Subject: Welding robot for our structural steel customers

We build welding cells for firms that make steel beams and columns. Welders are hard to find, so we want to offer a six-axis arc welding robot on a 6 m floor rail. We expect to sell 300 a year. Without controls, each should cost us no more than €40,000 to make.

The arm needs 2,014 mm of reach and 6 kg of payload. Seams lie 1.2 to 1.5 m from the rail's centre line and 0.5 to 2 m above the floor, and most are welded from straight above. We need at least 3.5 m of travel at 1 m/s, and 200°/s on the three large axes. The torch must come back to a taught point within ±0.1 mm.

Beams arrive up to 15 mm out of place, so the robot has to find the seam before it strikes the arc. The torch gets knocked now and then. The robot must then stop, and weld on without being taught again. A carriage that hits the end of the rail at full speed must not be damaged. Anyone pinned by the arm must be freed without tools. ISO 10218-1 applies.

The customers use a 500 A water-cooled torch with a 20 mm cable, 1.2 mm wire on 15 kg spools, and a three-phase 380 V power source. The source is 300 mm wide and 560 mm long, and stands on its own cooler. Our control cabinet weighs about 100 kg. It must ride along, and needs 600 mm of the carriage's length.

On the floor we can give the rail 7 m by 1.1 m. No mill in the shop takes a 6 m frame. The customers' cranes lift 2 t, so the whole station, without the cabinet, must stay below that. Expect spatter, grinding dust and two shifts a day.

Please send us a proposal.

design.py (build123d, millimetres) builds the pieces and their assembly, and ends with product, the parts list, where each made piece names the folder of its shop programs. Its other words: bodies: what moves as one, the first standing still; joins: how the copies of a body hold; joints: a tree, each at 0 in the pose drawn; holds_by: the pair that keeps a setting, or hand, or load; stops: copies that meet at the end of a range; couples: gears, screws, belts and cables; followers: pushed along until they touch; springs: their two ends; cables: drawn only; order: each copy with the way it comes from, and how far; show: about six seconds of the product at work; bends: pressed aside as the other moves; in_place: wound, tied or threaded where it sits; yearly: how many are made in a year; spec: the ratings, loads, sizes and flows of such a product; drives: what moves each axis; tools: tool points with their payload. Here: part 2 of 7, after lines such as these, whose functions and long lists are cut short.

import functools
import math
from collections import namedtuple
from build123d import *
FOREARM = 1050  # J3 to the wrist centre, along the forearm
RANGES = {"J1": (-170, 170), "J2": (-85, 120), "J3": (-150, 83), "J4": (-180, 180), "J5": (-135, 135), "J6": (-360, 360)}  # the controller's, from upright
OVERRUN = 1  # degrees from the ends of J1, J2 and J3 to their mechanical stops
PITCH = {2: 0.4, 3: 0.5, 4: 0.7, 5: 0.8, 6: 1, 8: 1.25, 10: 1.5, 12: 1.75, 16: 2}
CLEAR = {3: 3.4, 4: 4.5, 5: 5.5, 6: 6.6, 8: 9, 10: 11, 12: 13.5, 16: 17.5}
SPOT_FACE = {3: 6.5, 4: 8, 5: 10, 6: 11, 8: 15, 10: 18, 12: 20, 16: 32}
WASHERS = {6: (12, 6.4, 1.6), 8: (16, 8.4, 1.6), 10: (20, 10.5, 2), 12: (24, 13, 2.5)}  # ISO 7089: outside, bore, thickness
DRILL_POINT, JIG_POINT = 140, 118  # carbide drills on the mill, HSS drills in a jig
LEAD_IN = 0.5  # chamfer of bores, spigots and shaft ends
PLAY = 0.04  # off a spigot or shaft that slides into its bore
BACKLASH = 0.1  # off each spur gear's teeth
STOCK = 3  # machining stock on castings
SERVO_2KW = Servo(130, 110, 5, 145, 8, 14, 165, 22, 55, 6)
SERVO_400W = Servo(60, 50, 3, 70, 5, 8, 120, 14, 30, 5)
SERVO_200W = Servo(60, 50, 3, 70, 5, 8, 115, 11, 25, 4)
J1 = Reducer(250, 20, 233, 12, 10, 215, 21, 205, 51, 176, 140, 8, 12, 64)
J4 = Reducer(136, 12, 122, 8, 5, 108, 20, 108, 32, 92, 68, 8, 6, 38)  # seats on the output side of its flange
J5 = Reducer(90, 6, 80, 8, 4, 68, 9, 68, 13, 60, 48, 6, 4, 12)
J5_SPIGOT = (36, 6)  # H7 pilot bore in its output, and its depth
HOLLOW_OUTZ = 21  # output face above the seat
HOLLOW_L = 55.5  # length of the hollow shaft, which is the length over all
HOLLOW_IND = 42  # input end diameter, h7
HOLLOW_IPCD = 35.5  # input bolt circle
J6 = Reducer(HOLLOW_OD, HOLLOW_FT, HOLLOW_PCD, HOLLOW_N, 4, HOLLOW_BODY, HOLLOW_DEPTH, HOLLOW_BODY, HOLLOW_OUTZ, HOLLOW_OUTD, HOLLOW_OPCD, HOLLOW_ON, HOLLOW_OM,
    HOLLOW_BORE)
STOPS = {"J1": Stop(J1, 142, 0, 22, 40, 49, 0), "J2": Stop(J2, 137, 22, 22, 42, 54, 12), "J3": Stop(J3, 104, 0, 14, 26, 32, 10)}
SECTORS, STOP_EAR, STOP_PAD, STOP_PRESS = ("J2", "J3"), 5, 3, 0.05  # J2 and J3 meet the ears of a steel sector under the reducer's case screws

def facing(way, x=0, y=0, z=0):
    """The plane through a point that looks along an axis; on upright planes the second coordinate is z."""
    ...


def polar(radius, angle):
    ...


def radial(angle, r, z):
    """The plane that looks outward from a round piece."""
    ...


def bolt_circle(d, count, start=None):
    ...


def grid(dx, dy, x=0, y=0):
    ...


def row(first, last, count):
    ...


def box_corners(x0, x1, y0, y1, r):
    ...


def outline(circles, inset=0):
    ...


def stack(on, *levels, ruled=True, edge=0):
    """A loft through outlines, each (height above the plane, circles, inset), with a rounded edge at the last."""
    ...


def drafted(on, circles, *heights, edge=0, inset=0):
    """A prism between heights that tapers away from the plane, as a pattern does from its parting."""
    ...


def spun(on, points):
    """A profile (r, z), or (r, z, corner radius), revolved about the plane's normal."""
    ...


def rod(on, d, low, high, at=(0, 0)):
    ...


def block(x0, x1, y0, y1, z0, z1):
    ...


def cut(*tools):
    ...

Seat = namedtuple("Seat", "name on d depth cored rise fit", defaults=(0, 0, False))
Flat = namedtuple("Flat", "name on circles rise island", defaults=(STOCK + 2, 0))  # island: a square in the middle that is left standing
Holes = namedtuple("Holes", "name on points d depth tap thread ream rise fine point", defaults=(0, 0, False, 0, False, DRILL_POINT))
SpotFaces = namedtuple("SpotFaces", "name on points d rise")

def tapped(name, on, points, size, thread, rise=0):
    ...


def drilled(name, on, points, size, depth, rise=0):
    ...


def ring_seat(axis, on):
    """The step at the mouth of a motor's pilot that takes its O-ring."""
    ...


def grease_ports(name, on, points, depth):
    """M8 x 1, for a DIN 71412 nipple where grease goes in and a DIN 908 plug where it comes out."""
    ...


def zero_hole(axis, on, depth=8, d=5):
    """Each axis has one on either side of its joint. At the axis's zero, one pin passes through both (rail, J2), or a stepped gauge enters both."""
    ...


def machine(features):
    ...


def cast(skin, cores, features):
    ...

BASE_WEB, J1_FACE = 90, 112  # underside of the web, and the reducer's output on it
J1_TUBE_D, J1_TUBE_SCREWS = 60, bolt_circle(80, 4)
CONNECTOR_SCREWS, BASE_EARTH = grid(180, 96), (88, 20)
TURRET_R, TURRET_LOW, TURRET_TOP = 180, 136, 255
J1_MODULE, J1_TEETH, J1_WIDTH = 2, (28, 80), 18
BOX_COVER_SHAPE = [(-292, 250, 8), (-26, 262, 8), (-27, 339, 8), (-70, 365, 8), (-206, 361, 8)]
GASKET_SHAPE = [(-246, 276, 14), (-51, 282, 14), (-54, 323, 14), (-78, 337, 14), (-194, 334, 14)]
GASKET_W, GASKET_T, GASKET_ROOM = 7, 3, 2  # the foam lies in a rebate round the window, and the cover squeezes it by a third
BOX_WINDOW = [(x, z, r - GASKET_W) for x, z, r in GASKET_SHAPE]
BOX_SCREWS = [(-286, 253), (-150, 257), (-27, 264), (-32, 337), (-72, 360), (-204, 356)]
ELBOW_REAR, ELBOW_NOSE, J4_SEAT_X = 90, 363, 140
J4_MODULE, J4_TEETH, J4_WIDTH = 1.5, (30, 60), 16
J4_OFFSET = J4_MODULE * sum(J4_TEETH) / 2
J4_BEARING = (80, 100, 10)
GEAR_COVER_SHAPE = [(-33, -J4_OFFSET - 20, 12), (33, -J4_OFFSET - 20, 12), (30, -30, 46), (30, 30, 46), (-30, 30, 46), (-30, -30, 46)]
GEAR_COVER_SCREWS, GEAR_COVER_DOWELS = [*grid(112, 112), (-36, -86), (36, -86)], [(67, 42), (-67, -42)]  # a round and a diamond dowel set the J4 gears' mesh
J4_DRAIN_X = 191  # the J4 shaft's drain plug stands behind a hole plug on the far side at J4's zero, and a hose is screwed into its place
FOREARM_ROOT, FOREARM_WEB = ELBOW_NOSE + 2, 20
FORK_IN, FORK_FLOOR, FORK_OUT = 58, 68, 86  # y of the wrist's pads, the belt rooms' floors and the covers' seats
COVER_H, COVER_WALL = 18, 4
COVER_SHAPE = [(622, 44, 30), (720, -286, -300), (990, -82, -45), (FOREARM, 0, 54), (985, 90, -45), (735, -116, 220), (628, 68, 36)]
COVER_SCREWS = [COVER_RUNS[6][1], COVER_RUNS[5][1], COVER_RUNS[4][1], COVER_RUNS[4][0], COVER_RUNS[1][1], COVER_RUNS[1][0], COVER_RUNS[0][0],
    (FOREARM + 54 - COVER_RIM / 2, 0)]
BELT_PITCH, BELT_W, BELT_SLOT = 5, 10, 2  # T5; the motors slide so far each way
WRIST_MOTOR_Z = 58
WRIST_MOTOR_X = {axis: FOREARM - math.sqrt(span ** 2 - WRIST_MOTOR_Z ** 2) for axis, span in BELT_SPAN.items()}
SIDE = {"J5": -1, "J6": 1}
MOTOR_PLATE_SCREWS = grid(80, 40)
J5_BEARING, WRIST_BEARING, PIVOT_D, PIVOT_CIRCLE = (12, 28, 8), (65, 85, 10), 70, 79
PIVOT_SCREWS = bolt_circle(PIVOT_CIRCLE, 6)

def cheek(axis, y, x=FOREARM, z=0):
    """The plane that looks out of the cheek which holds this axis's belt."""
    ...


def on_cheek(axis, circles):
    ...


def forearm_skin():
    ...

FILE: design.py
@functools.cache
def forearm_cores():
    gap = [(590, -20, 14), (618, -100, 10), (1130, -100, 10), (1130, 130, 10), (807, 130, 10), (792, 45, -5), (777, 84, 10), (640, 83, 14), (612, 78, 14),
        (590, 40, 14)]
    with BuildPart() as core:
        add(spun(facing("+X"), [(0, FOREARM_ROOT - 36), (22, FOREARM_ROOT - 35), (24, FOREARM_ROOT - 5), (24, FOREARM_ROOT + FOREARM_WEB),
            (60, FOREARM_ROOT + FOREARM_WEB, 10), (54, 495), (56, 610), (0, 610)]))
        add(drafted(facing("-Y"), gap, FORK_IN + 2, 0, -FORK_IN - 2))
        for way in ("+Y", "-Y"):
            cut(stack(facing(way, FOREARM), (FORK_IN - STOCK, [(0, 0, 38)], 0), (FORK_IN + 3, [(0, 0, 42)], 0)))
    return [core.part]


FOREARM_BACK = facing("-X", FOREARM_ROOT)
FOREARM_CUTS = [
    *[f for axis in SIDE for f in (
        Flat("cover seat", cheek(axis, FORK_OUT, 0), on_cheek(axis, box_corners(570, 1120, -70, 120, 12))),
        Flat("motor plate seat", cheek(axis, FORK_FLOOR, WRIST_MOTOR_X[axis], WRIST_MOTOR_Z), box_corners(-50, 50, -32, 32, 6), 20),
        Flat("motor window", cheek(axis, FORK_IN - 2, WRIST_MOTOR_X[axis], WRIST_MOTOR_Z), box_corners(-33, 33, -31, 31, 6), FORK_FLOOR - FORK_IN + 2),
        Seat("wrist seat", cheek(axis, FORK_FLOOR), 90, 0, 0, 20),
        tapped("motor plate screws", cheek(axis, FORK_FLOOR, WRIST_MOTOR_X[axis], WRIST_MOTOR_Z), MOTOR_PLATE_SCREWS, 4, 10.5),
        tapped("cover screws", cheek(axis, FORK_OUT, 0), [(-SIDE[axis] * x, z) for x, z in COVER_SCREWS], 4, 10))],
    Seat("bearing housing bore", cheek("J5", FORK_FLOOR), J5_SPIGOT[0], 14, fit=True),
    drilled("J5 output screws", cheek("J5", FORK_FLOOR), bolt_circle(J5.out_circle, J5.out_count), J5.out_screw, 14),
    Seat("pivot bore", cheek("J6", FORK_FLOOR), PIVOT_D, 14, fit=True),
    tapped("pivot screws", cheek("J6", FORK_FLOOR), PIVOT_SCREWS, 4, 13),
    Flat("pads for the wrist", facing("+Z", FOREARM, 0, -44), box_corners(-56, 56, -FORK_IN, FORK_IN, 11), 90),
    Seat("root face", FOREARM_BACK, 160, 0, 40, 6),
    Seat("J4 shaft pilot", FOREARM_BACK, J4_BEARING[0], 4, 42, fit=True),
    drilled("J4 shaft screws", FOREARM_BACK.offset(-4), bolt_circle(J4.out_circle, J4.out_count), J4.out_screw, FOREARM_WEB),
]
FOREARM_ZEROS = [zero_hole("J4", facing("+Y", FOREARM_ROOT + 11, 69)), zero_hole("J5", facing("+Z", FOREARM, FORK_FLOOR + 3, 55), 6)]


def make_forearm():
    return cast(forearm_skin(), forearm_cores(), FOREARM_CUTS + FOREARM_ZEROS)


COVER_CLIP = (640, 50)  # on the right cover, for the sensor's sleeve


def cover_points(axis):
    return [(-SIDE[axis] * x, z) for x, z in COVER_SCREWS]


@functools.cache
def cover_skin(axis):
    return drafted(Plane.XY, on_cheek(axis, COVER_SHAPE), -2, COVER_H, edge=6)


@functools.cache
def cover_cores(axis):
    with BuildPart() as core:
        add(stack(Plane.XY, (-3, on_cheek(axis, COVER_SHAPE), COVER_WALL + 0.5), (COVER_H - COVER_WALL, on_cheek(axis, COVER_SHAPE), COVER_WALL + 1), edge=2))
        cut(*[rod(Plane.XY, 17, -4, COVER_H, p) for p in cover_points(axis)])
        if axis == "J5":
            cut(rod(Plane.XY, 14, COVER_H - 12, COVER_H, COVER_CLIP))
        add(drafted(Plane.XY.offset(-2), on_cheek(axis, COVER_SHAPE), -0.5, -22, inset=COVER_WALL + 7))
    return [core.part]


def cover_cuts(axis):
    seats = facing("+Z", z=6)
    return [Flat("joint face", facing("-Z"), [(x, -y, r) for x, y, r in on_cheek(axis, box_corners(580, 1116, -66, 116, 12))[::-1]], 3),
            SpotFaces("screw seats", seats, cover_points(axis), 12, COVER_H - 6), drilled("screw holes", seats, cover_points(axis), 4, 6.1),
            *[tapped("clip screw", facing("+Z", z=COVER_H), [COVER_CLIP], 6, 10)] * (axis == "J5")]


def make_right_cover():
    return cast(cover_skin("J5"), cover_cores("J5"), cover_cuts("J5"))


def make_left_cover():
    return cast(cover_skin("J6"), cover_cores("J6"), cover_cuts("J6"))


# ================================================================ wrist body: origin at the wrist centre, x toward the tool
WRIST_R, WRIST_W, WRIST_SLOT, NOSE_R, J6_SEAT_X = 53, 56, 16, 56, 97
J5_SEAT_Y = -FORK_IN + J5.face
GEAR_ROOM, GEAR_FLOOR, J6_SEAL = 66, 20.5, (28, 38, 4)  # the greased room of the mitre gears
WRIST_FRONT, WRIST_RIGHT, WRIST_LEFT = facing("+X", J6_SEAT_X), facing("-Y", y=-WRIST_W), facing("+Y", y=WRIST_W)
J5_INNER_BEARING, J5_INNER_Y = (10, 22, 6), 28  # the J5 shaft's second bearing, behind the wave generator
J5_INNER_SEAT = facing("-Y", y=-J5_INNER_Y)
WRIST_GREASE, WRIST_DRAIN = facing("-Z", 0, -30, -50), facing("-Z", 58, 14, -49)  # the grease goes through the J5 reducer's room to the mitre gears


@functools.cache
def wrist_skin():
    ears = [(0, 0, WRIST_R), (66, -22, 18), (66, 22, 18)]
    with BuildPart() as skin:
        add(drafted(facing("-Y"), ears, -WRIST_W - STOCK, 0, WRIST_W + STOCK))
        add(spun(facing("+X"), [(0, 26), (40, 28), (NOSE_R - 1, 58, 40), (NOSE_R - 1, J6_SEAT_X + STOCK), (0, J6_SEAT_X + STOCK + 2)]))
    return skin.part


@functools.cache
def wrist_cores():
    with BuildPart() as core:
        add(drafted(facing("-Y"), box_corners(-80, GEAR_FLOOR - 4.5, -80, 80, 5), -WRIST_SLOT, 0, WRIST_SLOT))
        add(spun(facing("+X"), [(0, 10), (15.5, 10), (15.5, GEAR_FLOOR + STOCK), (30, GEAR_FLOOR + STOCK), (30, 70), (41, 74), (41, J6_SEAT_X + 5),
            (38, J6_SEAT_X + 30), (0, J6_SEAT_X + 32)]))
        add(spun(facing("+Y"), [(0, GEAR_FLOOR + STOCK), (29, GEAR_FLOOR + STOCK), (29, 48), (39, 49), (39, WRIST_W + STOCK), (38, WRIST_W + 28),
            (0, WRIST_W + 28)]))
        add(spun(facing("-Y"), [(0, J5_INNER_Y + 2), (16, J5_INNER_Y + 2), (17, 27), (29, 27, 3), (31, 48), (42, 48), (42.5, WRIST_W + STOCK), (41.5, WRIST_W + 28),
            (0, WRIST_W + 28)]))
    return [core.part]


WRIST_CUTS = [
    Seat("nose face", WRIST_FRONT, 124, 0, 80, STOCK + 3),
    Seat("J6 pilot", WRIST_FRONT, J6.pilot + PLAY, J6.back + 1, 58, fit=True),
    Seat("ring gear room", WRIST_FRONT.offset(-J6.back - 1), GEAR_ROOM, J6_SEAT_X - J6.back - 1 - GEAR_FLOOR, 31),
    Seat("seal bore", facing("+X", GEAR_FLOOR), J6_SEAL[1], J6_SEAL[2] + 1, 31),
    tapped("J6 case screws", WRIST_FRONT, bolt_circle(J6.circle, J6.count), J6.screw, 13),
    Flat("right ear", WRIST_RIGHT, box_corners(-66, 98, -66, 66, 12)),
    Seat("J5 flange room", WRIST_RIGHT, J5.flange + 1, WRIST_W + J5_SEAT_Y),
    Seat("J5 pilot", facing("-Y", y=J5_SEAT_Y), J5.pilot, J5.back + 0.5, 58, fit=True),
    Seat("inner bearing face", J5_INNER_SEAT, 38, 0, 0, STOCK),
    Seat("inner bearing seat", J5_INNER_SEAT, J5_INNER_BEARING[1] + PLAY, J5_INNER_BEARING[2], fit=True),
    Seat("inner bearing relief", J5_INNER_SEAT.offset(-J5_INNER_BEARING[2]), 18, 1.5),
    tapped("J5 case screws", facing("-Y", y=J5_SEAT_Y), bolt_circle(J5.circle, J5.count), J5.screw, 12),
    Flat("left ear", WRIST_LEFT, box_corners(-98, 66, -66, 66, 12)),
    Seat("pivot bearing seat", WRIST_LEFT, WRIST_BEARING[1] + PLAY, WRIST_BEARING[2], fit=True),
    Seat("bearing relief", WRIST_LEFT.offset(-WRIST_BEARING[2]), 78, 1),
    Seat("pinion room", WRIST_LEFT.offset(-WRIST_BEARING[2] - 1), GEAR_ROOM, WRIST_W - WRIST_BEARING[2] - 1 - GEAR_FLOOR),
    *[f for on in (WRIST_GREASE, WRIST_DRAIN) for f in (SpotFaces("grease port seat", on, [(0, 0)], 14, 6), grease_ports("grease port", on, [(0, 0)], 24))],
]
WRIST_ZEROS = [zero_hole("J5", facing("+Z", 0, 34, WRIST_R - 1)), zero_hole("J6", facing("+Y", J6_SEAT_X - 9, NOSE_R - 1), 6)]


def make_wrist_body():
    return cast(wrist_skin(), wrist_cores(), WRIST_CUTS + WRIST_ZEROS)


# ================================================================ turned pieces, all about z
Round = namedtuple("Round", "outer inner")


def steps(z, *lands):
    """A profile (r, z) from lands that follow each other: (d, length), or (d, d at its end, length)."""
    points = []
    for land in lands:
        points += [p for p in ((land[0] / 2, z), (land[-2] / 2, z + land[-1])) if [p] != points[-1:]]
        z += land[-1]
    return points


def half_section(shape):
    """The closed profile, anticlockwise, with its square outside corners broken."""
    corners, points = shape.outer + (shape.inner or [(0, shape.outer[0][1]), (0, shape.outer[-1][1])])[::-1], []
    for before, here, after in zip(corners[-1:] + corners, corners, corners[1:] + corners[:1]):
        a, b = Vector(here) - Vector(before), Vector(after) - Vector(here)
        square = here[0] > 4.2 and a.normalized().cross(b.normalized()).Z > 0.9 and min(a.length, b.length) > 2.4 * LEAD_IN
        points += [tuple(Vector(here) + way.normalized() * LEAD_IN)[:2] for way in (-a, b)] if square else [here]
    return points


def turned(shape, features=(), *gaps):
    with BuildPart() as piece:
        with BuildSketch(Plane.XZ):
            Polygon(*half_section(shape), align=None)
        revolve(axis=Axis.Z)
        machine(features)
        for gap in gaps:
            cut(gap)
    return piece.part


def gear_outline(module, teeth, backlash=BACKLASH):
    """Involute teeth of 20 degrees, the first on x."""
    pitch = module * teeth / 2
    base, root, tip, fillet_r = pitch * math.cos(math.radians(20)), pitch - 1.25 * module, pitch + module, 0.3 * module
    involute = lambda r: math.tan(math.acos(base / r)) - math.acos(base / r)
    half = lambda r: math.degrees((math.pi * module / 2 - backlash) / 2 / pitch + involute(pitch) - involute(max(r, base)))
    low, edges = root + fillet_r, []
    for k in range(teeth):
        at = lambda r, side, more=0: polar(r, 360 * k / teeth + side * (half(max(r, low)) + math.degrees(more / r)))
        foot = 0.9 * fillet_r
        edges += [Edge.make_line(at(root, -1, foot), at(low, -1)), Edge.make_three_point_arc(at(low, -1), at(pitch, -1), at(tip, -1)),
            Edge.make_line(at(tip, -1), at(tip, 1)), Edge.make_three_point_arc(at(tip, 1), at(pitch, 1), at(low, 1)),
            Edge.make_line(at(low, 1), at(root, 1, foot)),
            Edge.make_line(at(root, 1, foot), polar(root, 360 * (k + 1) / teeth - half(low) - math.degrees(foot / root)))]
    return Wire(edges)


def tooth_gaps(module, teeth, low, high):
    ring = Face(Wire.make_circle(module * (teeth / 2 + 3)), [gear_outline(module, teeth)])
    return Solid.extrude(Pos(0, 0, low - 0.2) * ring, (0, 0, high - low + 0.4))


def keyway_depth(servo):
    return servo.shaft / 2 + 0.47 * servo.key


def keyway(servo, low, high):
    return block(0, keyway_depth(servo), -servo.key / 2, servo.key / 2, low - 1, high + 1)


# The insides of the joints
J1_TUBE_BORE, HARNESSES = 52, [(0, -9, 22), (0, 12, 16)]  # x, y and diameter of the power and the signal harness, which lie loose in the tube
J1_TUBE = Round(steps(-6, (94, 6), (J1_TUBE_D - PLAY, TURRET_TOP + 7 - BASE_WEB)), steps(-6, (J1_TUBE_BORE, TURRET_TOP + 13 - BASE_WEB)))
J1_TUBE_CUTS = [drilled("screws", facing("-Z", z=-6), J1_TUBE_SCREWS, 5, 7)]
J1_SLEEVE, J4_SLEEVE = (90, -27, 78, 5), (54, -31, 46, 4)  # a hollow reducer's input: diameter, z of its end, bolt circle, screw
J1_GEAR = Round(steps(-3, (J1_MODULE * (J1_TEETH[1] + 2), J1_WIDTH)), steps(-3, (J1_SLEEVE[0], 3), (J1.bore + 2, J1_WIDTH - 3)))
J1_GEAR_CUTS = [drilled("screws", facing("+Z", z=J1_WIDTH - 3), bolt_circle(J1_SLEEVE[2], 6), J1_SLEEVE[3], J1_WIDTH - 2)]
J4_GEAR = Round(steps(-3, (J4_MODULE * (J4_TEETH[1] + 2), J4_WIDTH)), steps(-3, (J4_SLEEVE[0], 3), (J4.bore, J4_WIDTH - 3)))
J4_GEAR_CUTS = [drilled("screws", facing("+Z", z=J4_WIDTH - 3), bolt_circle(J4_SLEEVE[2], 6), J4_SLEEVE[3], J4_WIDTH - 2)]
J1_PINION_Z, J4_PINION_Z = (9, 50, 71), (4, 20, 38)  # from the motor's face: hub, teeth, end
J1_PINION_SCREW, J4_PINION_SCREW = radial(0, 20, 30), radial(0, 15, 12)


def pinion_shape(module, teeth, servo, hub, z):
    return Round(steps(z[0], (hub, z[1] - z[0]), (module * (teeth + 2), z[2] - z[1])), steps(z[0], (servo.shaft, z[2] - z[0])))


J1_PINION, J4_PINION = pinion_shape(J1_MODULE, J1_TEETH[0], SERVO_2KW, 40, J1_PINION_Z), pinion_shape(J4_MODULE, J4_TEETH[0], SERVO_400W, 30, J4_PINION_Z)
J1_PINION_CUTS, J4_PINION_CUTS = [tapped("set screw", J1_PINION_SCREW, [(0, 0)], 5, 9)], [tapped("set screw", J4_PINION_SCREW, [(0, 0)], 4, 8)]
J4_SHAFT_X, J4_SHAFT_D, J4_SHAFT_BORE, J4_SEAL = J4_SEAT_X + J4.face - 2, 84, 48, (35, 52, 7)
J4_SHAFT_L = FOREARM_ROOT + 4 - J4_SHAFT_X
J4_SHAFT = Round(steps(0, (J4_SHAFT_D - PLAY, J4_SHAFT_L - 16), (J4_BEARING[0] - PLAY, 16)), steps(0, J4_SEAL[1:], (J4_SHAFT_BORE, J4_SHAFT_L - J4_SEAL[2])))
J4_DRAIN, J4_LEAD_BUSH_X = facing("+X", J4_SHAFT_D / 2 - 1, 0, J4_DRAIN_X - J4_SHAFT_X), 330
J4_SHAFT_CUTS = [*[tapped("screws", end, bolt_circle(J4.out_circle, J4.out_count), J4.out_screw, 17) for end in (facing("-Z"), facing("+Z", z=J4_SHAFT_L))],
    Holes("drain", J4_DRAIN, [(0, 0)], 7, 13, 8, 9, fine=True, point=JIG_POINT)]
J4_GREASE_WAY = [Holes("grease way", facing("-Z"), [(30.5, 0)], 4, J4_DRAIN.origin.Z, point=JIG_POINT)]
J4_SHAFT_FLATS = [Flat("window for the leads", facing("-Y", y=-12), box_corners(-20, 20, 28, 122, 10), J4_SHAFT_D / 2 - 12), SpotFaces("drain seat", J4_DRAIN, [(0, 0)], 14, 2)]
# The J4 cable tube takes the torch cable alone. It stands on its collar in the gear cover, and ends in a cone that opens the seal's lip
J4_TUBE_L, J4_TUBE_BORE, J4_COLLAR = 112, 31, (46, 4)
SHELF_Z, BRACKET_HOLE = -28, 36  # the top of the feeder's shelf below the forearm's axis, and the way for the torch cable
J4_TUBE = Round(steps(0, J4_COLLAR, (J4_SEAL[0] - PLAY / 2, J4_TUBE_L - J4_COLLAR[1] - 4), (J4_SEAL[0] - PLAY / 2, 33, 4)), steps(0, (J4_TUBE_BORE, J4_TUBE_L)))
WRIST_SHAFT_D, WRIST_END_D, WRIST_SEAL, PULLEY_Y, PULLEY_L = 12, 10, (12, 22, 7), 76, 20
JOURNAL = WRIST_SHAFT_D + 0.01  # ground, k5
J5_END = WRIST_END_D - 0.01  # ground, g5
SMALL_SEAT = (J5_BEARING[1] + PLAY, J5_BEARING[2])
# The J5 bearing housing centres the reducer's output in the cheek. It comes out with the shaft, whose ground end and key slip into the wave generator and inner bearing
J5_HOUSING_Y, J5_HOUSING_END, GENERATOR_END = FORK_IN - J5_SPIGOT[1], FORK_FLOOR + 4, 50
J5_HOUSING = Round(steps(J5_HOUSING_Y, (J5_SPIGOT[0] - PLAY, FORK_FLOOR - J5_HOUSING_Y), (J5.output, J5_HOUSING_END - FORK_FLOOR)),
    steps(J5_HOUSING_Y, WRIST_SEAL[1:], (20, 5), SMALL_SEAT))
J5_HOUSING_CUTS = [drilled("screws", facing("+Z", z=J5_HOUSING_END), bolt_circle(J5.out_circle, J5.out_count), J5.out_screw, 5),
    tapped("jacking screws", facing("+Z", z=J5_HOUSING_END), bolt_circle(J5.out_circle, 2, 0), 4, 6)]
J5_SHAFT = Round(steps(J5_INNER_Y - 6, (J5_END, GENERATOR_END - J5_INNER_Y + 6), (11.4, JOURNAL, 1.5), (JOURNAL, 20.5), (16, PULLEY_Y - J5_HOUSING_END),
    (WRIST_SHAFT_D - PLAY, PULLEY_L)), None)
# A screw draws the mitre pinion against the J6 shaft's shoulder; the shim between them is chosen to set the mesh
MITRE_MODULE, MITRE_TEETH, MITRE_FRONT, MITRE_END, MITRE_SCREW_Z = 1.5, 40, 25.5, 45.5, 39
MITRE_SHIM, MITRE_WASHER = (16, WRIST_END_D, 0.5), (12, 4.3, 1)  # DIN 988 and ISO 7093: outside, bore, thickness
J6_SHAFT_Y = MITRE_FRONT + 0.5
J6_SHAFT = Round(steps(J6_SHAFT_Y, (WRIST_END_D - PLAY, 20), (JOURNAL, 28), (16, 2), (WRIST_SHAFT_D - PLAY, PULLEY_L)), None)
# Parallel keys DIN 6885 A, tight in their shafts. The wave generator's is fitted to its keyway within 0.01, which is 0.015 mm at the wire;
# the J6 pulley's bears 55 MPa at the motor's peak
Key = namedtuple("Key", "shaft key seat start length")
PULLEY_KEY, GENERATOR_KEY, MITRE_KEY = Key(WRIST_SHAFT_D, 4, 2.5, PULLEY_Y + 1, 16), Key(WRIST_END_D, 3, 1.8, 35, 14), Key(WRIST_END_D, 3, 1.8, 33, 12)
PULLEY_HUB, PULLEY_SCREW_Z = 6, 3.6  # the hub's wall takes two M4 set screws, one on the key and one square to it


def key_seat(k):
    r = k.key / 2
    return Flat("key seat", facing("+X", k.shaft / 2 - k.seat), [(0, k.start + r, r), (0, k.start + k.length - r, r)], k.seat + 0.2)


J5_SHAFT_CUTS, J6_SHAFT_CUTS = [key_seat(GENERATOR_KEY), key_seat(PULLEY_KEY)], [key_seat(MITRE_KEY), key_seat(PULLEY_KEY)]
J6_SHAFT_JIG = [tapped("end screw", facing("-Z", z=J6_SHAFT_Y), [(0, 0)], 4, 10)]
PIVOT = Round(steps(-6, (88, 6), (PIVOT_D - PLAY, FORK_FLOOR - WRIST_W), (WRIST_BEARING[0] + 0.01, WRIST_BEARING[2])),
    steps(-6, SMALL_SEAT, (WRIST_SEAL[1], WRIST_SEAL[2] + 1), (20, 4), SMALL_SEAT))
PIVOT_CUTS = [drilled("screws", facing("-Z", z=-6), PIVOT_SCREWS, 4, 7), tapped("jacking screws", facing("-Z", z=-6), bolt_circle(PIVOT_CIRCLE, 2, 0), 4, 8)]
J6_SLEEVE_X, J6_SLEEVE_D, J6_INPUT, J6_INPUT_SCREWS = 33, 48, (HOLLOW_IND, HOLLOW_OUTZ + 1 - HOLLOW_L), bolt_circle(HOLLOW_IPCD, 6)  # the sleeve carries the ring gear on the reducer's input
J6_SLEEVE_L = J6_SEAT_X + J6_INPUT[1] - J6_SLEEVE_X
J6_SLEEVE = Round(steps(0, (J6_SLEEVE_D - PLAY, J6_SLEEVE_L + 3)), steps(0, (J6.bore + 4, J6_SLEEVE_L - 8), (J6.bore, 8), (J6_INPUT[0] + PLAY, 3)))
RING_GEAR_TURN, DIMPLE = 180 / MITRE_TEETH, 1  # the ring gear's set screw ends in a dimple of the sleeve
J6_SLEEVE_CUTS = [SpotFaces("screw seats", facing("-Z", z=J6_SLEEVE_L - 8), J6_INPUT_SCREWS, SPOT_FACE[3], J6_SLEEVE_L - 8),
    drilled("screws", facing("-Z", z=J6_SLEEVE_L - 8), J6_INPUT_SCREWS, 3, 9)]
J6_SLEEVE_DIMPLE = [Holes("dimple", radial(RING_GEAR_TURN, J6_SLEEVE_D / 2, MITRE_SCREW_Z - J6_SLEEVE_X), [(0, 0)], 4.2, DIMPLE, point=JIG_POINT)]

# The tool, by its distance from the wrist centre
FLANGE_X, DISC_X, BRACKET_X, BRACKET_T = J6_SEAT_X + J6.face, 127, 142, 6
MOUNT_X, CAP_X, NUT_X, CARRIER_END, BEND_X = BRACKET_X + BRACKET_T, 202, 286, 314, 597
MOUNT_D, MOUNT_PILOT, MOUNT_GRIP = 104, 50, 14
MOUNT_SCREWS, CAP_SCREWS, FLANGE_SET_SCREWS, SET_SCREW_Z = bolt_circle(88, 4), bolt_circle(82, 6, 0), [15 + 30 * k for k in range(12)], 5
# The J6 cable tube turns with the flange, in which its collar is centred, and keeps the torch cable off the reducer's fast input
J6_TUBE_X, J6_TUBE_BORE, J6_COLLAR = 16, 25, (44, 5)
J6_TUBE_L = DISC_X - J6_TUBE_X
J6_TUBE = Round(steps(0, (26.5, J6_SEAL[0] - PLAY / 2, 2), (J6_SEAL[0] - PLAY / 2, J6_TUBE_L - J6_COLLAR[1] - 2), J6_COLLAR), steps(0, (J6_TUBE_BORE, J6_TUBE_L)))
# The flange is centred on the reducer's output. Six screws hold the insulating disc on its face, a dowel clocks it, and the ring of set screws takes up its play
FLANGE_D, FLANGE_WEB, FLANGE_PILOT, OUTPUT_GRIP, DISC_GRIP = 122, DISC_X - FLANGE_X, 3, 4.5, 6
DISC_SCREWS, FLANGE_DOWEL, MOUNT_DOWEL = bolt_circle(86, 6, 0), (0, 43), (0, -44)
FLANGE_FACE, DISC_FACE = facing("+Z", z=FLANGE_WEB), facing("+Z", z=BRACKET_X - DISC_X)
TOOL_FLANGE = Round(steps(-20, (FLANGE_D, 30 + FLANGE_WEB)), steps(-20, (J6.flange + 2, 20 - FLANGE_PILOT), (J6.output + PLAY, FLANGE_PILOT), (38, 2),
    (30, FLANGE_WEB - 2 - J6_COLLAR[1]), (J6_COLLAR[0] + PLAY, J6_COLLAR[1]), (MOUNT_D, 10)))
TOOL_FLANGE_CUTS = [SpotFaces("screw seats", facing("+Z", z=OUTPUT_GRIP), bolt_circle(J6.out_circle, J6.out_count), SPOT_FACE[4], FLANGE_WEB - OUTPUT_GRIP),
    drilled("output screws", facing("+Z", z=OUTPUT_GRIP), bolt_circle(J6.out_circle, J6.out_count), J6.out_screw, OUTPUT_GRIP + 1),
    tapped("disc screws", FLANGE_FACE, DISC_SCREWS, 6, FLANGE_WEB + FLANGE_PILOT + 2),
    Holes("dowel hole", FLANGE_FACE, [FLANGE_DOWEL], 6, FLANGE_WEB + FLANGE_PILOT + 2, ream=True)]
TOOL_FLANGE_JIG = [tapped("set screw", radial(a, FLANGE_D / 2, FLANGE_WEB + SET_SCREW_Z), [(0, 0)], 5, 11.5) for a in FLANGE_SET_SCREWS]
TOOL_FLANGE_ZEROS = [zero_hole("J6", radial(0, FLANGE_D / 2, FLANGE_PILOT))]
INSULATING_DISC = Round(steps(0, (MOUNT_D - PLAY, BRACKET_X - DISC_X)), steps(0, (38, 5), (MOUNT_PILOT, BRACKET_X - DISC_X - 5)))
INSULATING_DISC_CUTS = [SpotFaces("screw seats", facing("+Z", z=DISC_GRIP), DISC_SCREWS, WASHERS[6][0] + 1, BRACKET_X - DISC_X - DISC_GRIP),
    drilled("disc screws", facing("+Z", z=DISC_GRIP), DISC_SCREWS, 6, DISC_GRIP + 1), tapped("mount screws", DISC_FACE, MOUNT_SCREWS, 5, 17),
    Holes("flange dowel hole", DISC_FACE, [FLANGE_DOWEL], 6, 17, ream=True), Holes("mount dowel hole", DISC_FACE, [MOUNT_DOWEL], 5, 17, ream=True)]

# Collision mount; z from the cap's joint. Three hardened pins on the torch's seat ring lie on three pairs of balls in the cap, and so come back to
# one place. The spring (17 N/mm) presses them home with 306 N, through a piston in a PTFE bush. A knock tips the ring over one pair of balls or two,
# on a lever of 59 or 42 mm. After 1.5 of its 7.3 mm the piston covers half of the switch, which opens the stop circuit: at 16 to 23 N m with friction,
# 40 N at the nozzle, under half of what J5 bears and five times the torch's weight
SPRING_SEAT, SPRING_Z, PISTON_BUSH = 55.4, 3, (70, 65, 30)  # the bush: outside, bore, length
RING_Z, RING_END, PIN_Z, SEAT_D, BALL_R, BALL_D, SEAT_ANGLES = 6, 40, 12, 52, 33, 6, (270, 30, 150)
BALL_STEP = BALL_D * math.sqrt(0.5)  # from a pin to each of its balls, along the axis and across it
BALL_FACES = [Plane((0, 0, PIN_Z + BALL_STEP - 0.5), (*polar(1, a), 0), (0, 0, -1)) for a in SEAT_ANGLES]
BALL_PAIR = [(BALL_R, -BALL_STEP), (BALL_R, BALL_STEP)]
CAP_D, CAP_SPIGOT, CAP_GRIP, CAP_L, CAP_MOUTH, CARRIER_D, PISTON_SKIRT = 92, 3, 26, 52, 50, 40, 37.5
MOUNT_L = CAP_X - MOUNT_X
MOUNT_HOUSING = Round(steps(-10, (MOUNT_PILOT - PLAY, 10), (MOUNT_D, MOUNT_L)), steps(-10, (J6.bore + 1, 10 + SPRING_Z), (SPRING_SEAT, 3),
    (PISTON_BUSH[1] + 2, MOUNT_L - SPRING_Z - 3 - PISTON_BUSH[2] - CAP_SPIGOT), (PISTON_BUSH[0], PISTON_BUSH[2] + CAP_SPIGOT)))
KNOCK_SWITCH, SWITCH_REACH = radial(90, MOUNT_D / 2, MOUNT_L - PISTON_SKIRT - 1.5), (MOUNT_D - PISTON_BUSH[1] - 2) / 2
MOUNT_HOUSING_CUTS = [SpotFaces("screw seats", facing("+Z", z=MOUNT_GRIP), MOUNT_SCREWS, SPOT_FACE[5], MOUNT_L - MOUNT_GRIP),
    drilled("mount screws", facing("+Z", z=MOUNT_GRIP), MOUNT_SCREWS, 5, MOUNT_GRIP + 1),
    SpotFaces("cap screw mouths", facing("+Z", z=MOUNT_L - 3), CAP_SCREWS, CLEAR[5], 3),
    tapped("cap screws", facing("+Z", z=MOUNT_L - 3), CAP_SCREWS, 5, 23, 3)]  # the screws bite four turns before the spring bears, and draw the cap home
MOUNT_HOUSING_JIG = [Holes("switch", KNOCK_SWITCH, [(0, 0)], 7, SWITCH_REACH + 5, 8, SWITCH_REACH + 2.5, fine=True),
    Holes("dowel hole", facing("-Z", *MOUNT_DOWEL), [(0, 0)], 5, 10, ream=True, point=JIG_POINT)]
MOUNT_CAP = Round(steps(-CAP_SPIGOT, (PISTON_BUSH[0] - PLAY, CAP_SPIGOT), (CAP_D, CAP_GRIP), (63, CAP_L - CAP_GRIP)),
    steps(-CAP_SPIGOT, (58, CAP_SPIGOT + 10), (55, CAP_L - 18), (CAP_MOUTH, 8)))
MOUNT_CAP_CUTS = [*[f for on in BALL_FACES for f in (Flat("pin pocket", on, box_corners(22, 41, -10, 10, 4), on.origin.Z + CAP_SPIGOT),
    Holes("ball seats", on, BALL_PAIR, BALL_D - 0.05, 2.6))], drilled("screws", facing("-Z"), CAP_SCREWS, 5, CAP_GRIP + 1)]
MOUNT_PISTON = Round(steps(-PISTON_SKIRT, (PISTON_BUSH[1] - 0.08, PISTON_SKIRT - CAP_SPIGOT - 1), (SEAT_D + 2, CAP_SPIGOT + 1 + RING_Z)),
    steps(-PISTON_SKIRT, (SPRING_SEAT, PISTON_SKIRT - 7), (36, 7 + RING_Z)))
SPRING = dict(wire=5, outer=55, active_coils=3, free_length=62, fitted_length=MOUNT_L - SPRING_Z - 7)
SEAT_RING = Round(steps(RING_Z, (SEAT_D, 12), (44, RING_END - RING_Z - 12)), steps(RING_Z, (CARRIER_D - 2, RING_END - RING_Z)))
SEAT_RING_CUTS = [Holes("pin", radial(a, SEAT_D / 2, PIN_Z), [(0, 0)], BALL_D - 0.02, 9, ream=True) for a in SEAT_ANGLES]
# The carrier meets the cap's mouth at this tilt
MOUTH = Vector(CAP_L - LEAD_IN - PIN_Z - BALL_STEP, CAP_MOUTH / 2 + BALL_R)
KNOCK_ANGLE = round(math.degrees(math.acos((CARRIER_D / 2 + BALL_R) / MOUTH.length) - math.atan2(MOUTH.X, MOUTH.Y)), 2)
# A stepped silicone boot keeps spatter and dust from the seat. A band clamps it on the cap, and its thick collar is stretched by 5% on the carrier
BOOT_WALL, BOOT_BAND, BOOT_COLLAR = 1.5, (3, 9, 0.7), (CARRIER_D / 2 - 1, 3.5)  # the band: z, width, thickness; the collar: inner radius, wall
BOOT_STEPS = [(CAP_D / 2 - 0.2, 1), (CAP_D / 2 - 0.2, 35, 4), (42, 41, 4), (35, 43, 2), (34, 58, 3), (31, 60, 2), (30, 68, 3)]
BOOT_INSIDE = BOOT_STEPS + [(BOOT_COLLAR[0], 69, 2), (BOOT_COLLAR[0], 76)]
BOOT_OUTSIDE = [(p[0] + BOOT_WALL, p[1] + BOOT_WALL * 0.8 * (len(p) == 3), *p[2:]) for p in BOOT_STEPS] + [(sum(BOOT_COLLAR), 70.2, 2), (sum(BOOT_COLLAR), 76)]

# Torch. The nut draws the bought swan neck against the cable's rotary socket, which passes current, gas, wire and water; carrier and nut insulate.
# Gas and wire run in the neck's middle; the water goes forward above them, round a groove under the brass nozzle seat, and back below
# The torch cable is bought with the socket crimped on its front end and a pin of its own diameter on the rear, tested for leaks. With the neck off and J5 straight
# it goes in from the front, pin first, until the socket meets the carrier's shoulder. A set screw between boot and nut locks the socket, and one on the feeder
# the pin, so the mount stays shut and keeps its tool point
TORCH_CABLE_D, FEEDER_OUTLET, CABLE_PIN_GRIP = 20, 112, 22
SOCKET_X, PLUG_X, PLUG_D, WATER_PORTS, SOCKET_PIN, SWIVEL = 256, 286, 27, [(0, 9), (0, -9)], (-9, 0), (TORCH_CABLE_D, 14)
CABLE_PIN_SCREW = facing("+Z", FEEDER_OUTLET - 10, 0, -SHELF_Z + 17)
NECK_D, NECK_R, NECK_ANGLE, NECK_ROOT, GAS_BORE, WATER_BORE, WATER_OFFSET = 20, 40, 38, 384, 6, 3, 7
NECK_TIP = Pos(BEND_X, 0, 0) * Rot(0, NECK_ANGLE, 0) * facing("+X").location
NECK_THREAD, NECK_MINOR = (36, 1.5), 34.4
TORCH_CARRIER = Round(steps(RING_Z + 1, (CARRIER_D - 2.1, RING_END - RING_Z - 1), (CARRIER_D, NUT_X - CAP_X + 2 - RING_END), (NECK_THREAD[0], CARRIER_END - NUT_X - 2)),
    steps(RING_Z + 1, (24, SOCKET_X - CAP_X - RING_Z - 1), (PLUG_D, CARRIER_END - SOCKET_X)))
SOCKET_SCREW = radial(0, CARRIER_D / 2, SOCKET_X + 25.5 - CAP_X)
TORCH_CARRIER_CUTS = [tapped("socket screw", SOCKET_SCREW, [(0, 0)], 4, 8.5)]

NECK_NUT = Round(steps(0, (56, 36), (56, 31, 22)), steps(0, (41, 9), (NECK_THREAD[0], 22), (NECK_MINOR, 5), (PLUG_D, 22)))
# From the corner of the neck's bend
NOZZLE_Z, NECK_END, NOZZLE_THREAD, NOZZLE_MINOR, HOLDER_THREAD = 30, 46, (24, 1), 22.9, (10, 1, 11)
NOZZLE = Round(steps(NOZZLE_Z, (27, 39), (26, 15), (26, 20, 27)),
    steps(NOZZLE_Z, (24.6, 3), (NOZZLE_THREAD[0], 13), (NOZZLE_MINOR, 5), (21, 33), (21, 16, 27)))  # 16 mm gas nozzle bore
SPATTER_GUARD = (NOZZLE_MINOR - 0.2, 15.2, 4.9)  # outside, bore, length; it keeps heat and spatter off the neck's insulation
HOLDER_Z = NECK_END - HOLDER_THREAD[2]
TIP_HOLDER = Round(steps(HOLDER_Z, HOLDER_THREAD[::2], (15, 78 - NECK_END)), steps(HOLDER_Z, (5, 78 - HOLDER_Z)))
TIP_HOLDER_CUTS = [tapped("contact tip, M8", facing("+Z", z=78), [(0, 0)], 8, 10),
    *[Holes("gas hole", radial(a, 7.5, 57), [(0, 0)], 2, 6) for a in (0, 90, 180, 270)]]  # a pin spanner tightens the holder by these


def stop_pin(axis):
    """The mouth of its socket is on z = 0."""
    stop = STOPS[axis]
    return Round(steps(-stop.socket, (stop.pin - 1, stop.pin + STOP_PRESS, 2), (stop.pin + STOP_PRESS, stop.socket - 2), (stop.pin, stop.free)), None)


def make_j1_stop_pin():
    return turned(stop_pin("J1"))


def make_j2_stop_pin():
    return turned(stop_pin("J2"))


def make_j3_stop_pin():
    return turned(stop_pin("J3"))


def make_j1_cable_tube():
    return turned(J1_TUBE, J1_TUBE_CUTS)


def make_j1_gear():
    return turned(J1_GEAR, J1_GEAR_CUTS, tooth_gaps(J1_MODULE, J1_TEETH[1], -3, J1_WIDTH - 3))


def make_j4_gear():
    return turned(J4_GEAR, J4_GEAR_CUTS, tooth_gaps(J4_MODULE, J4_TEETH[1], -3, J4_WIDTH - 3))


def make_j1_pinion():
    return turned(J1_PINION, J1_PINION_CUTS, tooth_gaps(J1_MODULE, J1_TEETH[0], *J1_PINION_Z[1:]), keyway(SERVO_2KW, *J1_PINION_Z[::2]))


def make_j4_pinion():
    return turned(J4_PINION, J4_PINION_CUTS, tooth_gaps(J4_MODULE, J4_TEETH[0], *J4_PINION_Z[1:]), keyway(SERVO_400W, *J4_PINION_Z[::2]))


def make_j4_shaft():
    return turned(J4_SHAFT, J4_SHAFT_FLATS + J4_SHAFT_CUTS + J4_GREASE_WAY)


def make_j5_shaft():
    return turned(J5_SHAFT, J5_SHAFT_CUTS)


def make_j5_bearing_housing():
    return turned(J5_HOUSING, J5_HOUSING_CUTS)


def make_j6_shaft():
    return turned(J6_SHAFT, J6_SHAFT_CUTS + J6_SHAFT_JIG)


def make_wrist_pivot():
    return turned(PIVOT, PIVOT_CUTS)


def make_j6_input_sleeve():
    return turned(J6_SLEEVE, J6_SLEEVE_CUTS + J6_SLEEVE_DIMPLE)


def make_tool_flange():
    return turned(TOOL_FLANGE, TOOL_FLANGE_CUTS + TOOL_FLANGE_JIG + TOOL_FLANGE_ZEROS)


def make_insulating_disc():
    return turned(INSULATING_DISC, INSULATING_DISC_CUTS)


def make_mount_housing():
    return turned(MOUNT_HOUSING, MOUNT_HOUSING_CUTS + MOUNT_HOUSING_JIG)


def make_mount_cap():
    return turned(MOUNT_CAP, MOUNT_CAP_CUTS)


def make_mount_boot():
    with BuildPart() as boot:
        add(spun(Plane.XY, BOOT_OUTSIDE + BOOT_INSIDE[::-1]))
    return boot.part


def make_mount_piston():
    return turned(MOUNT_PISTON)


def make_torch_carrier():
    return turned(TORCH_CARRIER, TORCH_CARRIER_CUTS)


def make_seat_ring():
    return turned(SEAT_RING, SEAT_RING_CUTS)


def make_nozzle():
    return turned(NOZZLE)


def make_tip_holder():
    return turned(TIP_HOLDER, TIP_HOLDER_CUTS)


def tube(d, bore, length, low=0):
    with BuildPart() as piece:
        with BuildSketch(Plane.XY.offset(low)):
            Circle(d / 2)
            Circle(bore / 2, mode=Mode.SUBTRACT)
        extrude(amount=length)
    return piece.part


def make_mount_spring():
    return tube(SPRING["outer"], SPRING["outer"] - 2 * SPRING["wire"], SPRING["fitted_length"])


def make_j4_cable_tube():
    return turned(J4_TUBE)


def make_j6_cable_tube():
    return turned(J6_TUBE)


# ================================================================ sheet and plate: flat on z = 0, bends up about lines along y
Sheet = namedtuple("Sheet", "thickness circles holes windows bends", defaults=((), (), ()))  # holes (x, y, d); bends (x, angle, radius)


def clear_holes(points, size):
    return [(x, y, CLEAR[size]) for x, y in points]


def blank(sheet):
    with BuildPart() as flat:
        with BuildSketch():
            add(outline(sheet.circles))
            for x, y, d in sheet.holes:
                with Locations((x, y)):
                    Circle(d / 2, mode=Mode.SUBTRACT)
            for window in sheet.windows:
                cut(outline(window))
        extrude(amount=sheet.thickness)
    return flat.part.solid()


def k_factor(sheet, radius):
    return 0.38 if radius <= sheet.thickness else 0.43


def allowance(thickness, angle, radius):
    return math.radians(angle) * (radius + k_factor(Sheet(thickness, ()), radius) * thickness)


def past_bend(sheet, x, angle, radius):
    """Where the flat beyond a bend goes."""
    half, axis_z = allowance(sheet.thickness, angle, radius) / 2, sheet.thickness + radius
    return Pos(x - half, 0, axis_z) * Rot(0, -angle, 0) * Pos(-x - half, 0, -axis_z)


def folded(sheet, features=()):
    flat, place, start, legs = blank(sheet), Location(), -9000, []
    for x, angle, radius in sheet.bends:
        half = allowance(sheet.thickness, angle, radius) / 2
        leg = flat & block(start, x - half, -9000, 9000, -1, 50)
        legs += [place * s for s in [*leg.solids(),
            *[Solid.revolve(end, angle, Axis((x - half, 0, sheet.thickness + radius), (0, -1, 0))) for end in leg.faces().group_by(Axis.X)[-1]]]]
        place, start = place * past_bend(sheet, x, angle, radius), x + half
    with BuildPart() as piece:
        add(legs + [place * s for s in (flat & block(start, 9000, -9000, 9000, -1, 50)).solids()])
        machine(features)
    return piece.part


def top_of(sheet):
    return facing("+Z", z=sheet.thickness)


def tapped_through(name, sheet, points, size):
    return tapped(name, top_of(sheet), points, size, sheet.thickness + 2 * PITCH[size])


POWER_AT, SIGNAL_AT, CONNECTOR_WINDOW, CONNECTOR_GRID = (0, 30), (0, -30), (54, 17.5), (130, 32)  # size 24B bulkhead housings: half the cut-out, and the fixing holes
CONNECTOR_W, LEVERS_W, CONNECTOR_H, HOOD_END = 43, 57, 28, 128  # 24B: over the body and over the levers; heights of the housing and of the hood's gland
HOOD_PEG = (38, 34.5, 7)  # x, z and diameter
CONNECTOR_PLATE = Sheet(6, box_corners(-99, 99, -60, 60, 8), clear_holes(CONNECTOR_SCREWS, 5),
    [box_corners(x - w, x + w, y - h, y + h, 2) for x, y in (POWER_AT, SIGNAL_AT) for w, h in [CONNECTOR_WINDOW]])
CONNECTOR_HOLES = [p for c in (POWER_AT, SIGNAL_AT) for p in grid(*CONNECTOR_GRID, *c)]
DECK_EARTH, BED_EARTH = (-270, 780), (0, 60)
CONNECTOR_PLATE_CUTS = [tapped_through("connector screws", CONNECTOR_PLATE, CONNECTOR_HOLES, 4),
    tapped_through("earth screw", CONNECTOR_PLATE, [BASE_EARTH], 6)]
BOX_BOARD, BOX_BOARD_AT, BOARD_T, STANDOFF = (140, 54), (-130, 304), 1.6, 10
BOX_BOARD_HOLES = grid(BOX_BOARD[0] - 10, BOX_BOARD[1] - 10)
CELL_AT, CELL_PEGS = (-12, 15), [(2.75, 6), (49.25, -6)]  # Keystone 2460 holder for an AA cell
BRAKE_ROW = row(-50, 40, 6)
BRAKE_PLUGS = {"J1": (-54, 19), "J2": (50, 21), "J3": (-36, 21), **{f"J{k + 4}": (x, -21) for k, x in enumerate(BRAKE_ROW)},
    **{f"J{k + 10}": (x, -13) for k, x in enumerate(BRAKE_ROW)}}  # supply, back-up, drivers, six brakes, six buttons
BOX_COVER = Sheet(3, BOX_COVER_SHAPE, clear_holes(BOX_SCREWS, 5))
BOX_GASKET = Sheet(GASKET_T, [(x, z, r - 0.3) for x, z, r in GASKET_SHAPE], windows=[BOX_WINDOW])  # closed-cell EPDM
BOX_STANDOFFS = [(x + BOX_BOARD_AT[0], y + BOX_BOARD_AT[1]) for x, y in BOX_BOARD_HOLES]
BOX_COVER_CUTS = [tapped_through("standoffs", BOX_COVER, BOX_STANDOFFS, 3)]
GEAR_COVER = Sheet(15, GEAR_COVER_SHAPE, [(0, 0, 31), (0, -J4_OFFSET, 46)])
FEEDER_BRACKET_SCREWS, J4_PORTS = grid(72, 44, 0, 14), [(60, 0)]
J4_MOTOR_SCREWS = [(x, y - J4_OFFSET) for x, y in bolt_circle(SERVO_400W.circle, 4)]
GEAR_COVER_CUTS = [Seat("collar seat", top_of(GEAR_COVER), J4_COLLAR[0] + 0.4, J4_COLLAR[1], 31),
    Seat("cable tube bore", top_of(GEAR_COVER).offset(-J4_COLLAR[1]), J4_SEAL[0] + PLAY / 2, 15.5 - J4_COLLAR[1], 31, fit=True),
    Seat("motor pilot", facing("+Z", 0, -J4_OFFSET, 15), SERVO_400W.pilot, 15.5, 46), ring_seat("J4", facing("+Z", 0, -J4_OFFSET, 15)),
    Holes("dowel holes", top_of(GEAR_COVER), GEAR_COVER_DOWELS, 5, 16, ream=True), drilled("cover screws", top_of(GEAR_COVER), GEAR_COVER_SCREWS, 6, 15),
    tapped("motor screws", top_of(GEAR_COVER), J4_MOTOR_SCREWS, 5, 10), tapped("bracket screws", top_of(GEAR_COVER), FEEDER_BRACKET_SCREWS, 6, 10),
    grease_ports("J4 grease port", top_of(GEAR_COVER), J4_PORTS, 17)]
FEEDER_BEND = (-SHELF_Z - 10 + allowance(6, 90, 10) / 2, 90, 10)
FEEDER_BRACKET = Sheet(6, box_corners(-48, 270, -48, 48, 8), bends=[FEEDER_BEND])
FEEDER_AT, FEEDER_SCREWS = 165, grid(110, 80)  # behind the gear cover
FEEDER_SEAT = Plane((-SHELF_Z, 0, FEEDER_AT), (0, 0, -1), (-1, 0, 0))
FEEDER_BRACKET_CUTS = [tapped("feeder screws", FEEDER_SEAT, FEEDER_SCREWS, 6, 8), Holes("cable way", facing("-Z"), [(0, 0)], BRACKET_HOLE, 7),
                       drilled("bracket screws", facing("-Z"), [(-y, x) for x, y in FEEDER_BRACKET_SCREWS], 6, 7)]
MOTOR_PLATE = Sheet(6, box_corners(-47.5, 47.5, -31, 31, 5), [(0, 0, SERVO_200W.pilot + 0.3)],
    [[(x - BELT_SLOT, y, CLEAR[4] / 2), (x + BELT_SLOT, y, CLEAR[4] / 2)] for x, y in MOTOR_PLATE_SCREWS])
MOTOR_PLATE_CUTS = [tapped_through("motor screws", MOTOR_PLATE, bolt_circle(SERVO_200W.circle, 4), 5)]
SENSOR_L, SENSOR_W, SENSOR_WALL, SENSOR_FLOOR = 97, 70, 7, 8
SENSOR_BEND, SENSOR_AT = (106, 58, 9), 128
SENSOR_SCREWS, LID_SCREWS = grid(36, 24, 56), grid(SENSOR_L - 12, SENSOR_W - 8, SENSOR_L / 2)
SENSOR_BRACKET = Sheet(BRACKET_T, [(0, 0, MOUNT_D / 2 + 3), (78, -50, -20), (205, -24, 6), (205, 24, 6), (78, 50, -20)],
                       [(0, 0, MOUNT_PILOT + 0.3), *clear_holes(MOUNT_SCREWS, 5), (-MOUNT_DOWEL[1], 0, 5.3),
                        *clear_holes([(x + SENSOR_AT, y) for x, y in SENSOR_SCREWS], 4)],
                       [box_corners(62, 124, -14, 14, 6)], [SENSOR_BEND])  # the sensor's plug passes through the window
SENSOR_LID = Sheet(2, box_corners(0, SENSOR_L, -SENSOR_W / 2, SENSOR_W / 2, 2), clear_holes(LID_SCREWS, 3))
SENSOR_SHIELD = Sheet(2, box_corners(SENSOR_L - 12, SENSOR_L + 56, -38, 38, 2), clear_holes(LID_SCREWS[1:3], 3))
SENSOR_BOARD, SENSOR_BOARD_X = (44, 50), 34
SENSOR_BOARD_HOLES = [(0, -20), (0, 20)]
LASER_PLUGS = {"J1": (-16.5, 19), "J2": (-14, -19), "J3": (12, -19), "J4": (12, 19)}  # supply and enable, camera, laser, lamp
PLUG_PITCH, LASER_PLUG_SERIES = {"XH": 2.5, "PH": 2}, {"J1": "XH", "J2": "XH", "J3": "PH", "J4": "PH"}  # JST; with two or three poles no lead fits another's plug
LASER_LAMP = facing("+Y", 46, SENSOR_W / 2, 52)  # lit while the laser is, on the far side
# The sensor finds the seam before the arc is struck. Camera and laser stand as far apart as the case allows, and the laser leans in so that its stripe crosses
# the camera's axis on the work. There 1 mm of height moves the stripe 0.13 mm, or 3 pixels; the field is 60 x 45 and takes 100 mm of height each way
CAMERA_Z, LASER_Z, SENSOR_RANGE, LASER_L = 21, 60, 297, 24
LASER_LEAN = round(math.degrees(math.atan2(LASER_Z - CAMERA_Z, SENSOR_RANGE)), 1)
CAMERA_AT, LASER_AT = facing("+X", SENSOR_L, 0, CAMERA_Z), Plane((SENSOR_L, 0, LASER_Z), (0, 1, 0), Vector(1, 0, 0).rotate(Axis.Y, LASER_LEAN))
SENSOR_SOCKET_AT, SENSOR_PLUG = facing("-X", 0, 0, 17.5), (5, 50)  # the plug's ends, from the case; it has 12 mm to spare to come off
SENSOR_FRONT, WINDOW_SCREWS = facing("+X", SENSOR_L, 0, SENSOR_W / 2), [(-30, 0), (30, 0)]
SENSOR_WINDOW = Sheet(3, box_corners(-35, 35, -35, 34, 2), clear_holes(WINDOW_SCREWS, 3))  # takes the spatter, and is renewed
SENSOR_CASE_CUTS = [Flat("room", facing("+Z", z=SENSOR_FLOOR),
    box_corners(SENSOR_WALL, SENSOR_L - SENSOR_WALL, SENSOR_WALL - SENSOR_W / 2, SENSOR_W / 2 - SENSOR_WALL, 10), SENSOR_W - SENSOR_FLOOR),
    tapped("lid screws", facing("+Z", z=SENSOR_W), LID_SCREWS, 3, 9), tapped("bracket screws", facing("-Z"), SENSOR_SCREWS, 4, 10),
    tapped("standoffs", facing("-Z", SENSOR_BOARD_X), SENSOR_BOARD_HOLES, 3, 10), Holes("camera", CAMERA_AT, [(0, 0)], 15, 12, 16, 10, fine=True),
    tapped("window screws", SENSOR_FRONT, WINDOW_SCREWS, 3, 7), Holes("socket", SENSOR_SOCKET_AT, [(0, 0)], 14.5, 13, 16, 11, fine=True)]
SENSOR_CASE_JIG = [Holes("lamp", LASER_LAMP, [(0, 0)], 7, 12, 8, 10, fine=True), Holes("laser", LASER_AT, [(0, 0)], 11, 13, 12, 11, rise=1, fine=True)]


def stop_ears(axis):
    """The angles of the faces of a sector's two ears, on the reducer's case."""
    stop, (low, high) = STOPS[axis], RANGES[axis]
    past = OVERRUN + math.degrees(math.asin((stop.pin / 2 + STOP_PAD) / stop.radius))
    start, end = (90 - low, 450 - high) if axis == "J2" else (high - 90, low + 270)
    return start - stop.angle + past, end - stop.angle - past


def case_points(axis, under_stop):
    unit, (start, end) = STOPS[axis].unit, stop_ears(axis)
    return [(x, y) for x, y in bolt_circle(unit.circle, unit.count) if (start < math.degrees(math.atan2(y, x)) % 360 < end) == under_stop]


def stop_sheet(axis):
    stop, (start, end) = STOPS[axis], stop_ears(axis)
    inside, tip = stop.unit.body / 2 + 1, stop.radius + stop.pin / 2 - STOP_EAR
    corner = lambda r, face, way: (*polar(r, face + way * math.degrees(math.asin(STOP_EAR / r))), STOP_EAR)
    return Sheet(stop.thick, [corner(tip, start, 1), (0, 0, stop.unit.flange / 2 + 7), corner(tip, end, -1),
        corner(inside + STOP_EAR + 1, end, -1), (0, 0, -inside), corner(inside + STOP_EAR + 1, start, 1)])


def stop_cuts(axis):
    return [drilled("case screws", top_of(stop_sheet(axis)), case_points(axis, True), STOPS[axis].unit.screw, STOPS[axis].thick + 1)]


def make_j2_stop():
    return folded(stop_sheet("J2"), stop_cuts("J2"))


def make_j3_stop():
    return folded(stop_sheet("J3"), stop_cuts("J3"))


def make_connector_plate():
    return folded(CONNECTOR_PLATE, CONNECTOR_PLATE_CUTS)


def make_box_cover():
    return folded(BOX_COVER, BOX_COVER_CUTS)


def make_box_gasket():
    return folded(BOX_GASKET)


def make_gear_cover():
    return folded(GEAR_COVER, GEAR_COVER_CUTS)


def make_feeder_bracket():
    return folded(FEEDER_BRACKET, FEEDER_BRACKET_CUTS)


def make_motor_plate():
    return folded(MOTOR_PLATE, MOTOR_PLATE_CUTS)


def make_sensor_bracket():
    return folded(SENSOR_BRACKET)


def make_sensor_lid():
    return folded(SENSOR_LID)


def make_sensor_shield():
    return folded(SENSOR_SHIELD)


def make_sensor_window():
    return folded(SENSOR_WINDOW)


def make_sensor_case():
    with BuildPart() as case:
        with BuildSketch(facing("+X", z=SENSOR_W / 2)):
            RectangleRounded(SENSOR_W, SENSOR_W, 1)
        extrude(amount=SENSOR_L)
        machine(SENSOR_CASE_CUTS + SENSOR_CASE_JIG)
    return case.part


def bare_board(size, holes, pegs=()):
    with BuildPart() as board:
        with BuildSketch():
            Rectangle(*size)
            for point, d in [(p, 3.2) for p in holes] + [(p, 2.64) for p in pegs]:
                with Locations(point):
                    Circle(d / 2, mode=Mode.SUBTRACT)
        extrude(amount=BOARD_T)
    return board.part


def make_brake_board():
    return bare_board(BOX_BOARD, BOX_BOARD_HOLES, [(CELL_AT[0] + x, CELL_AT[1] + y) for x, y in CELL_PEGS])
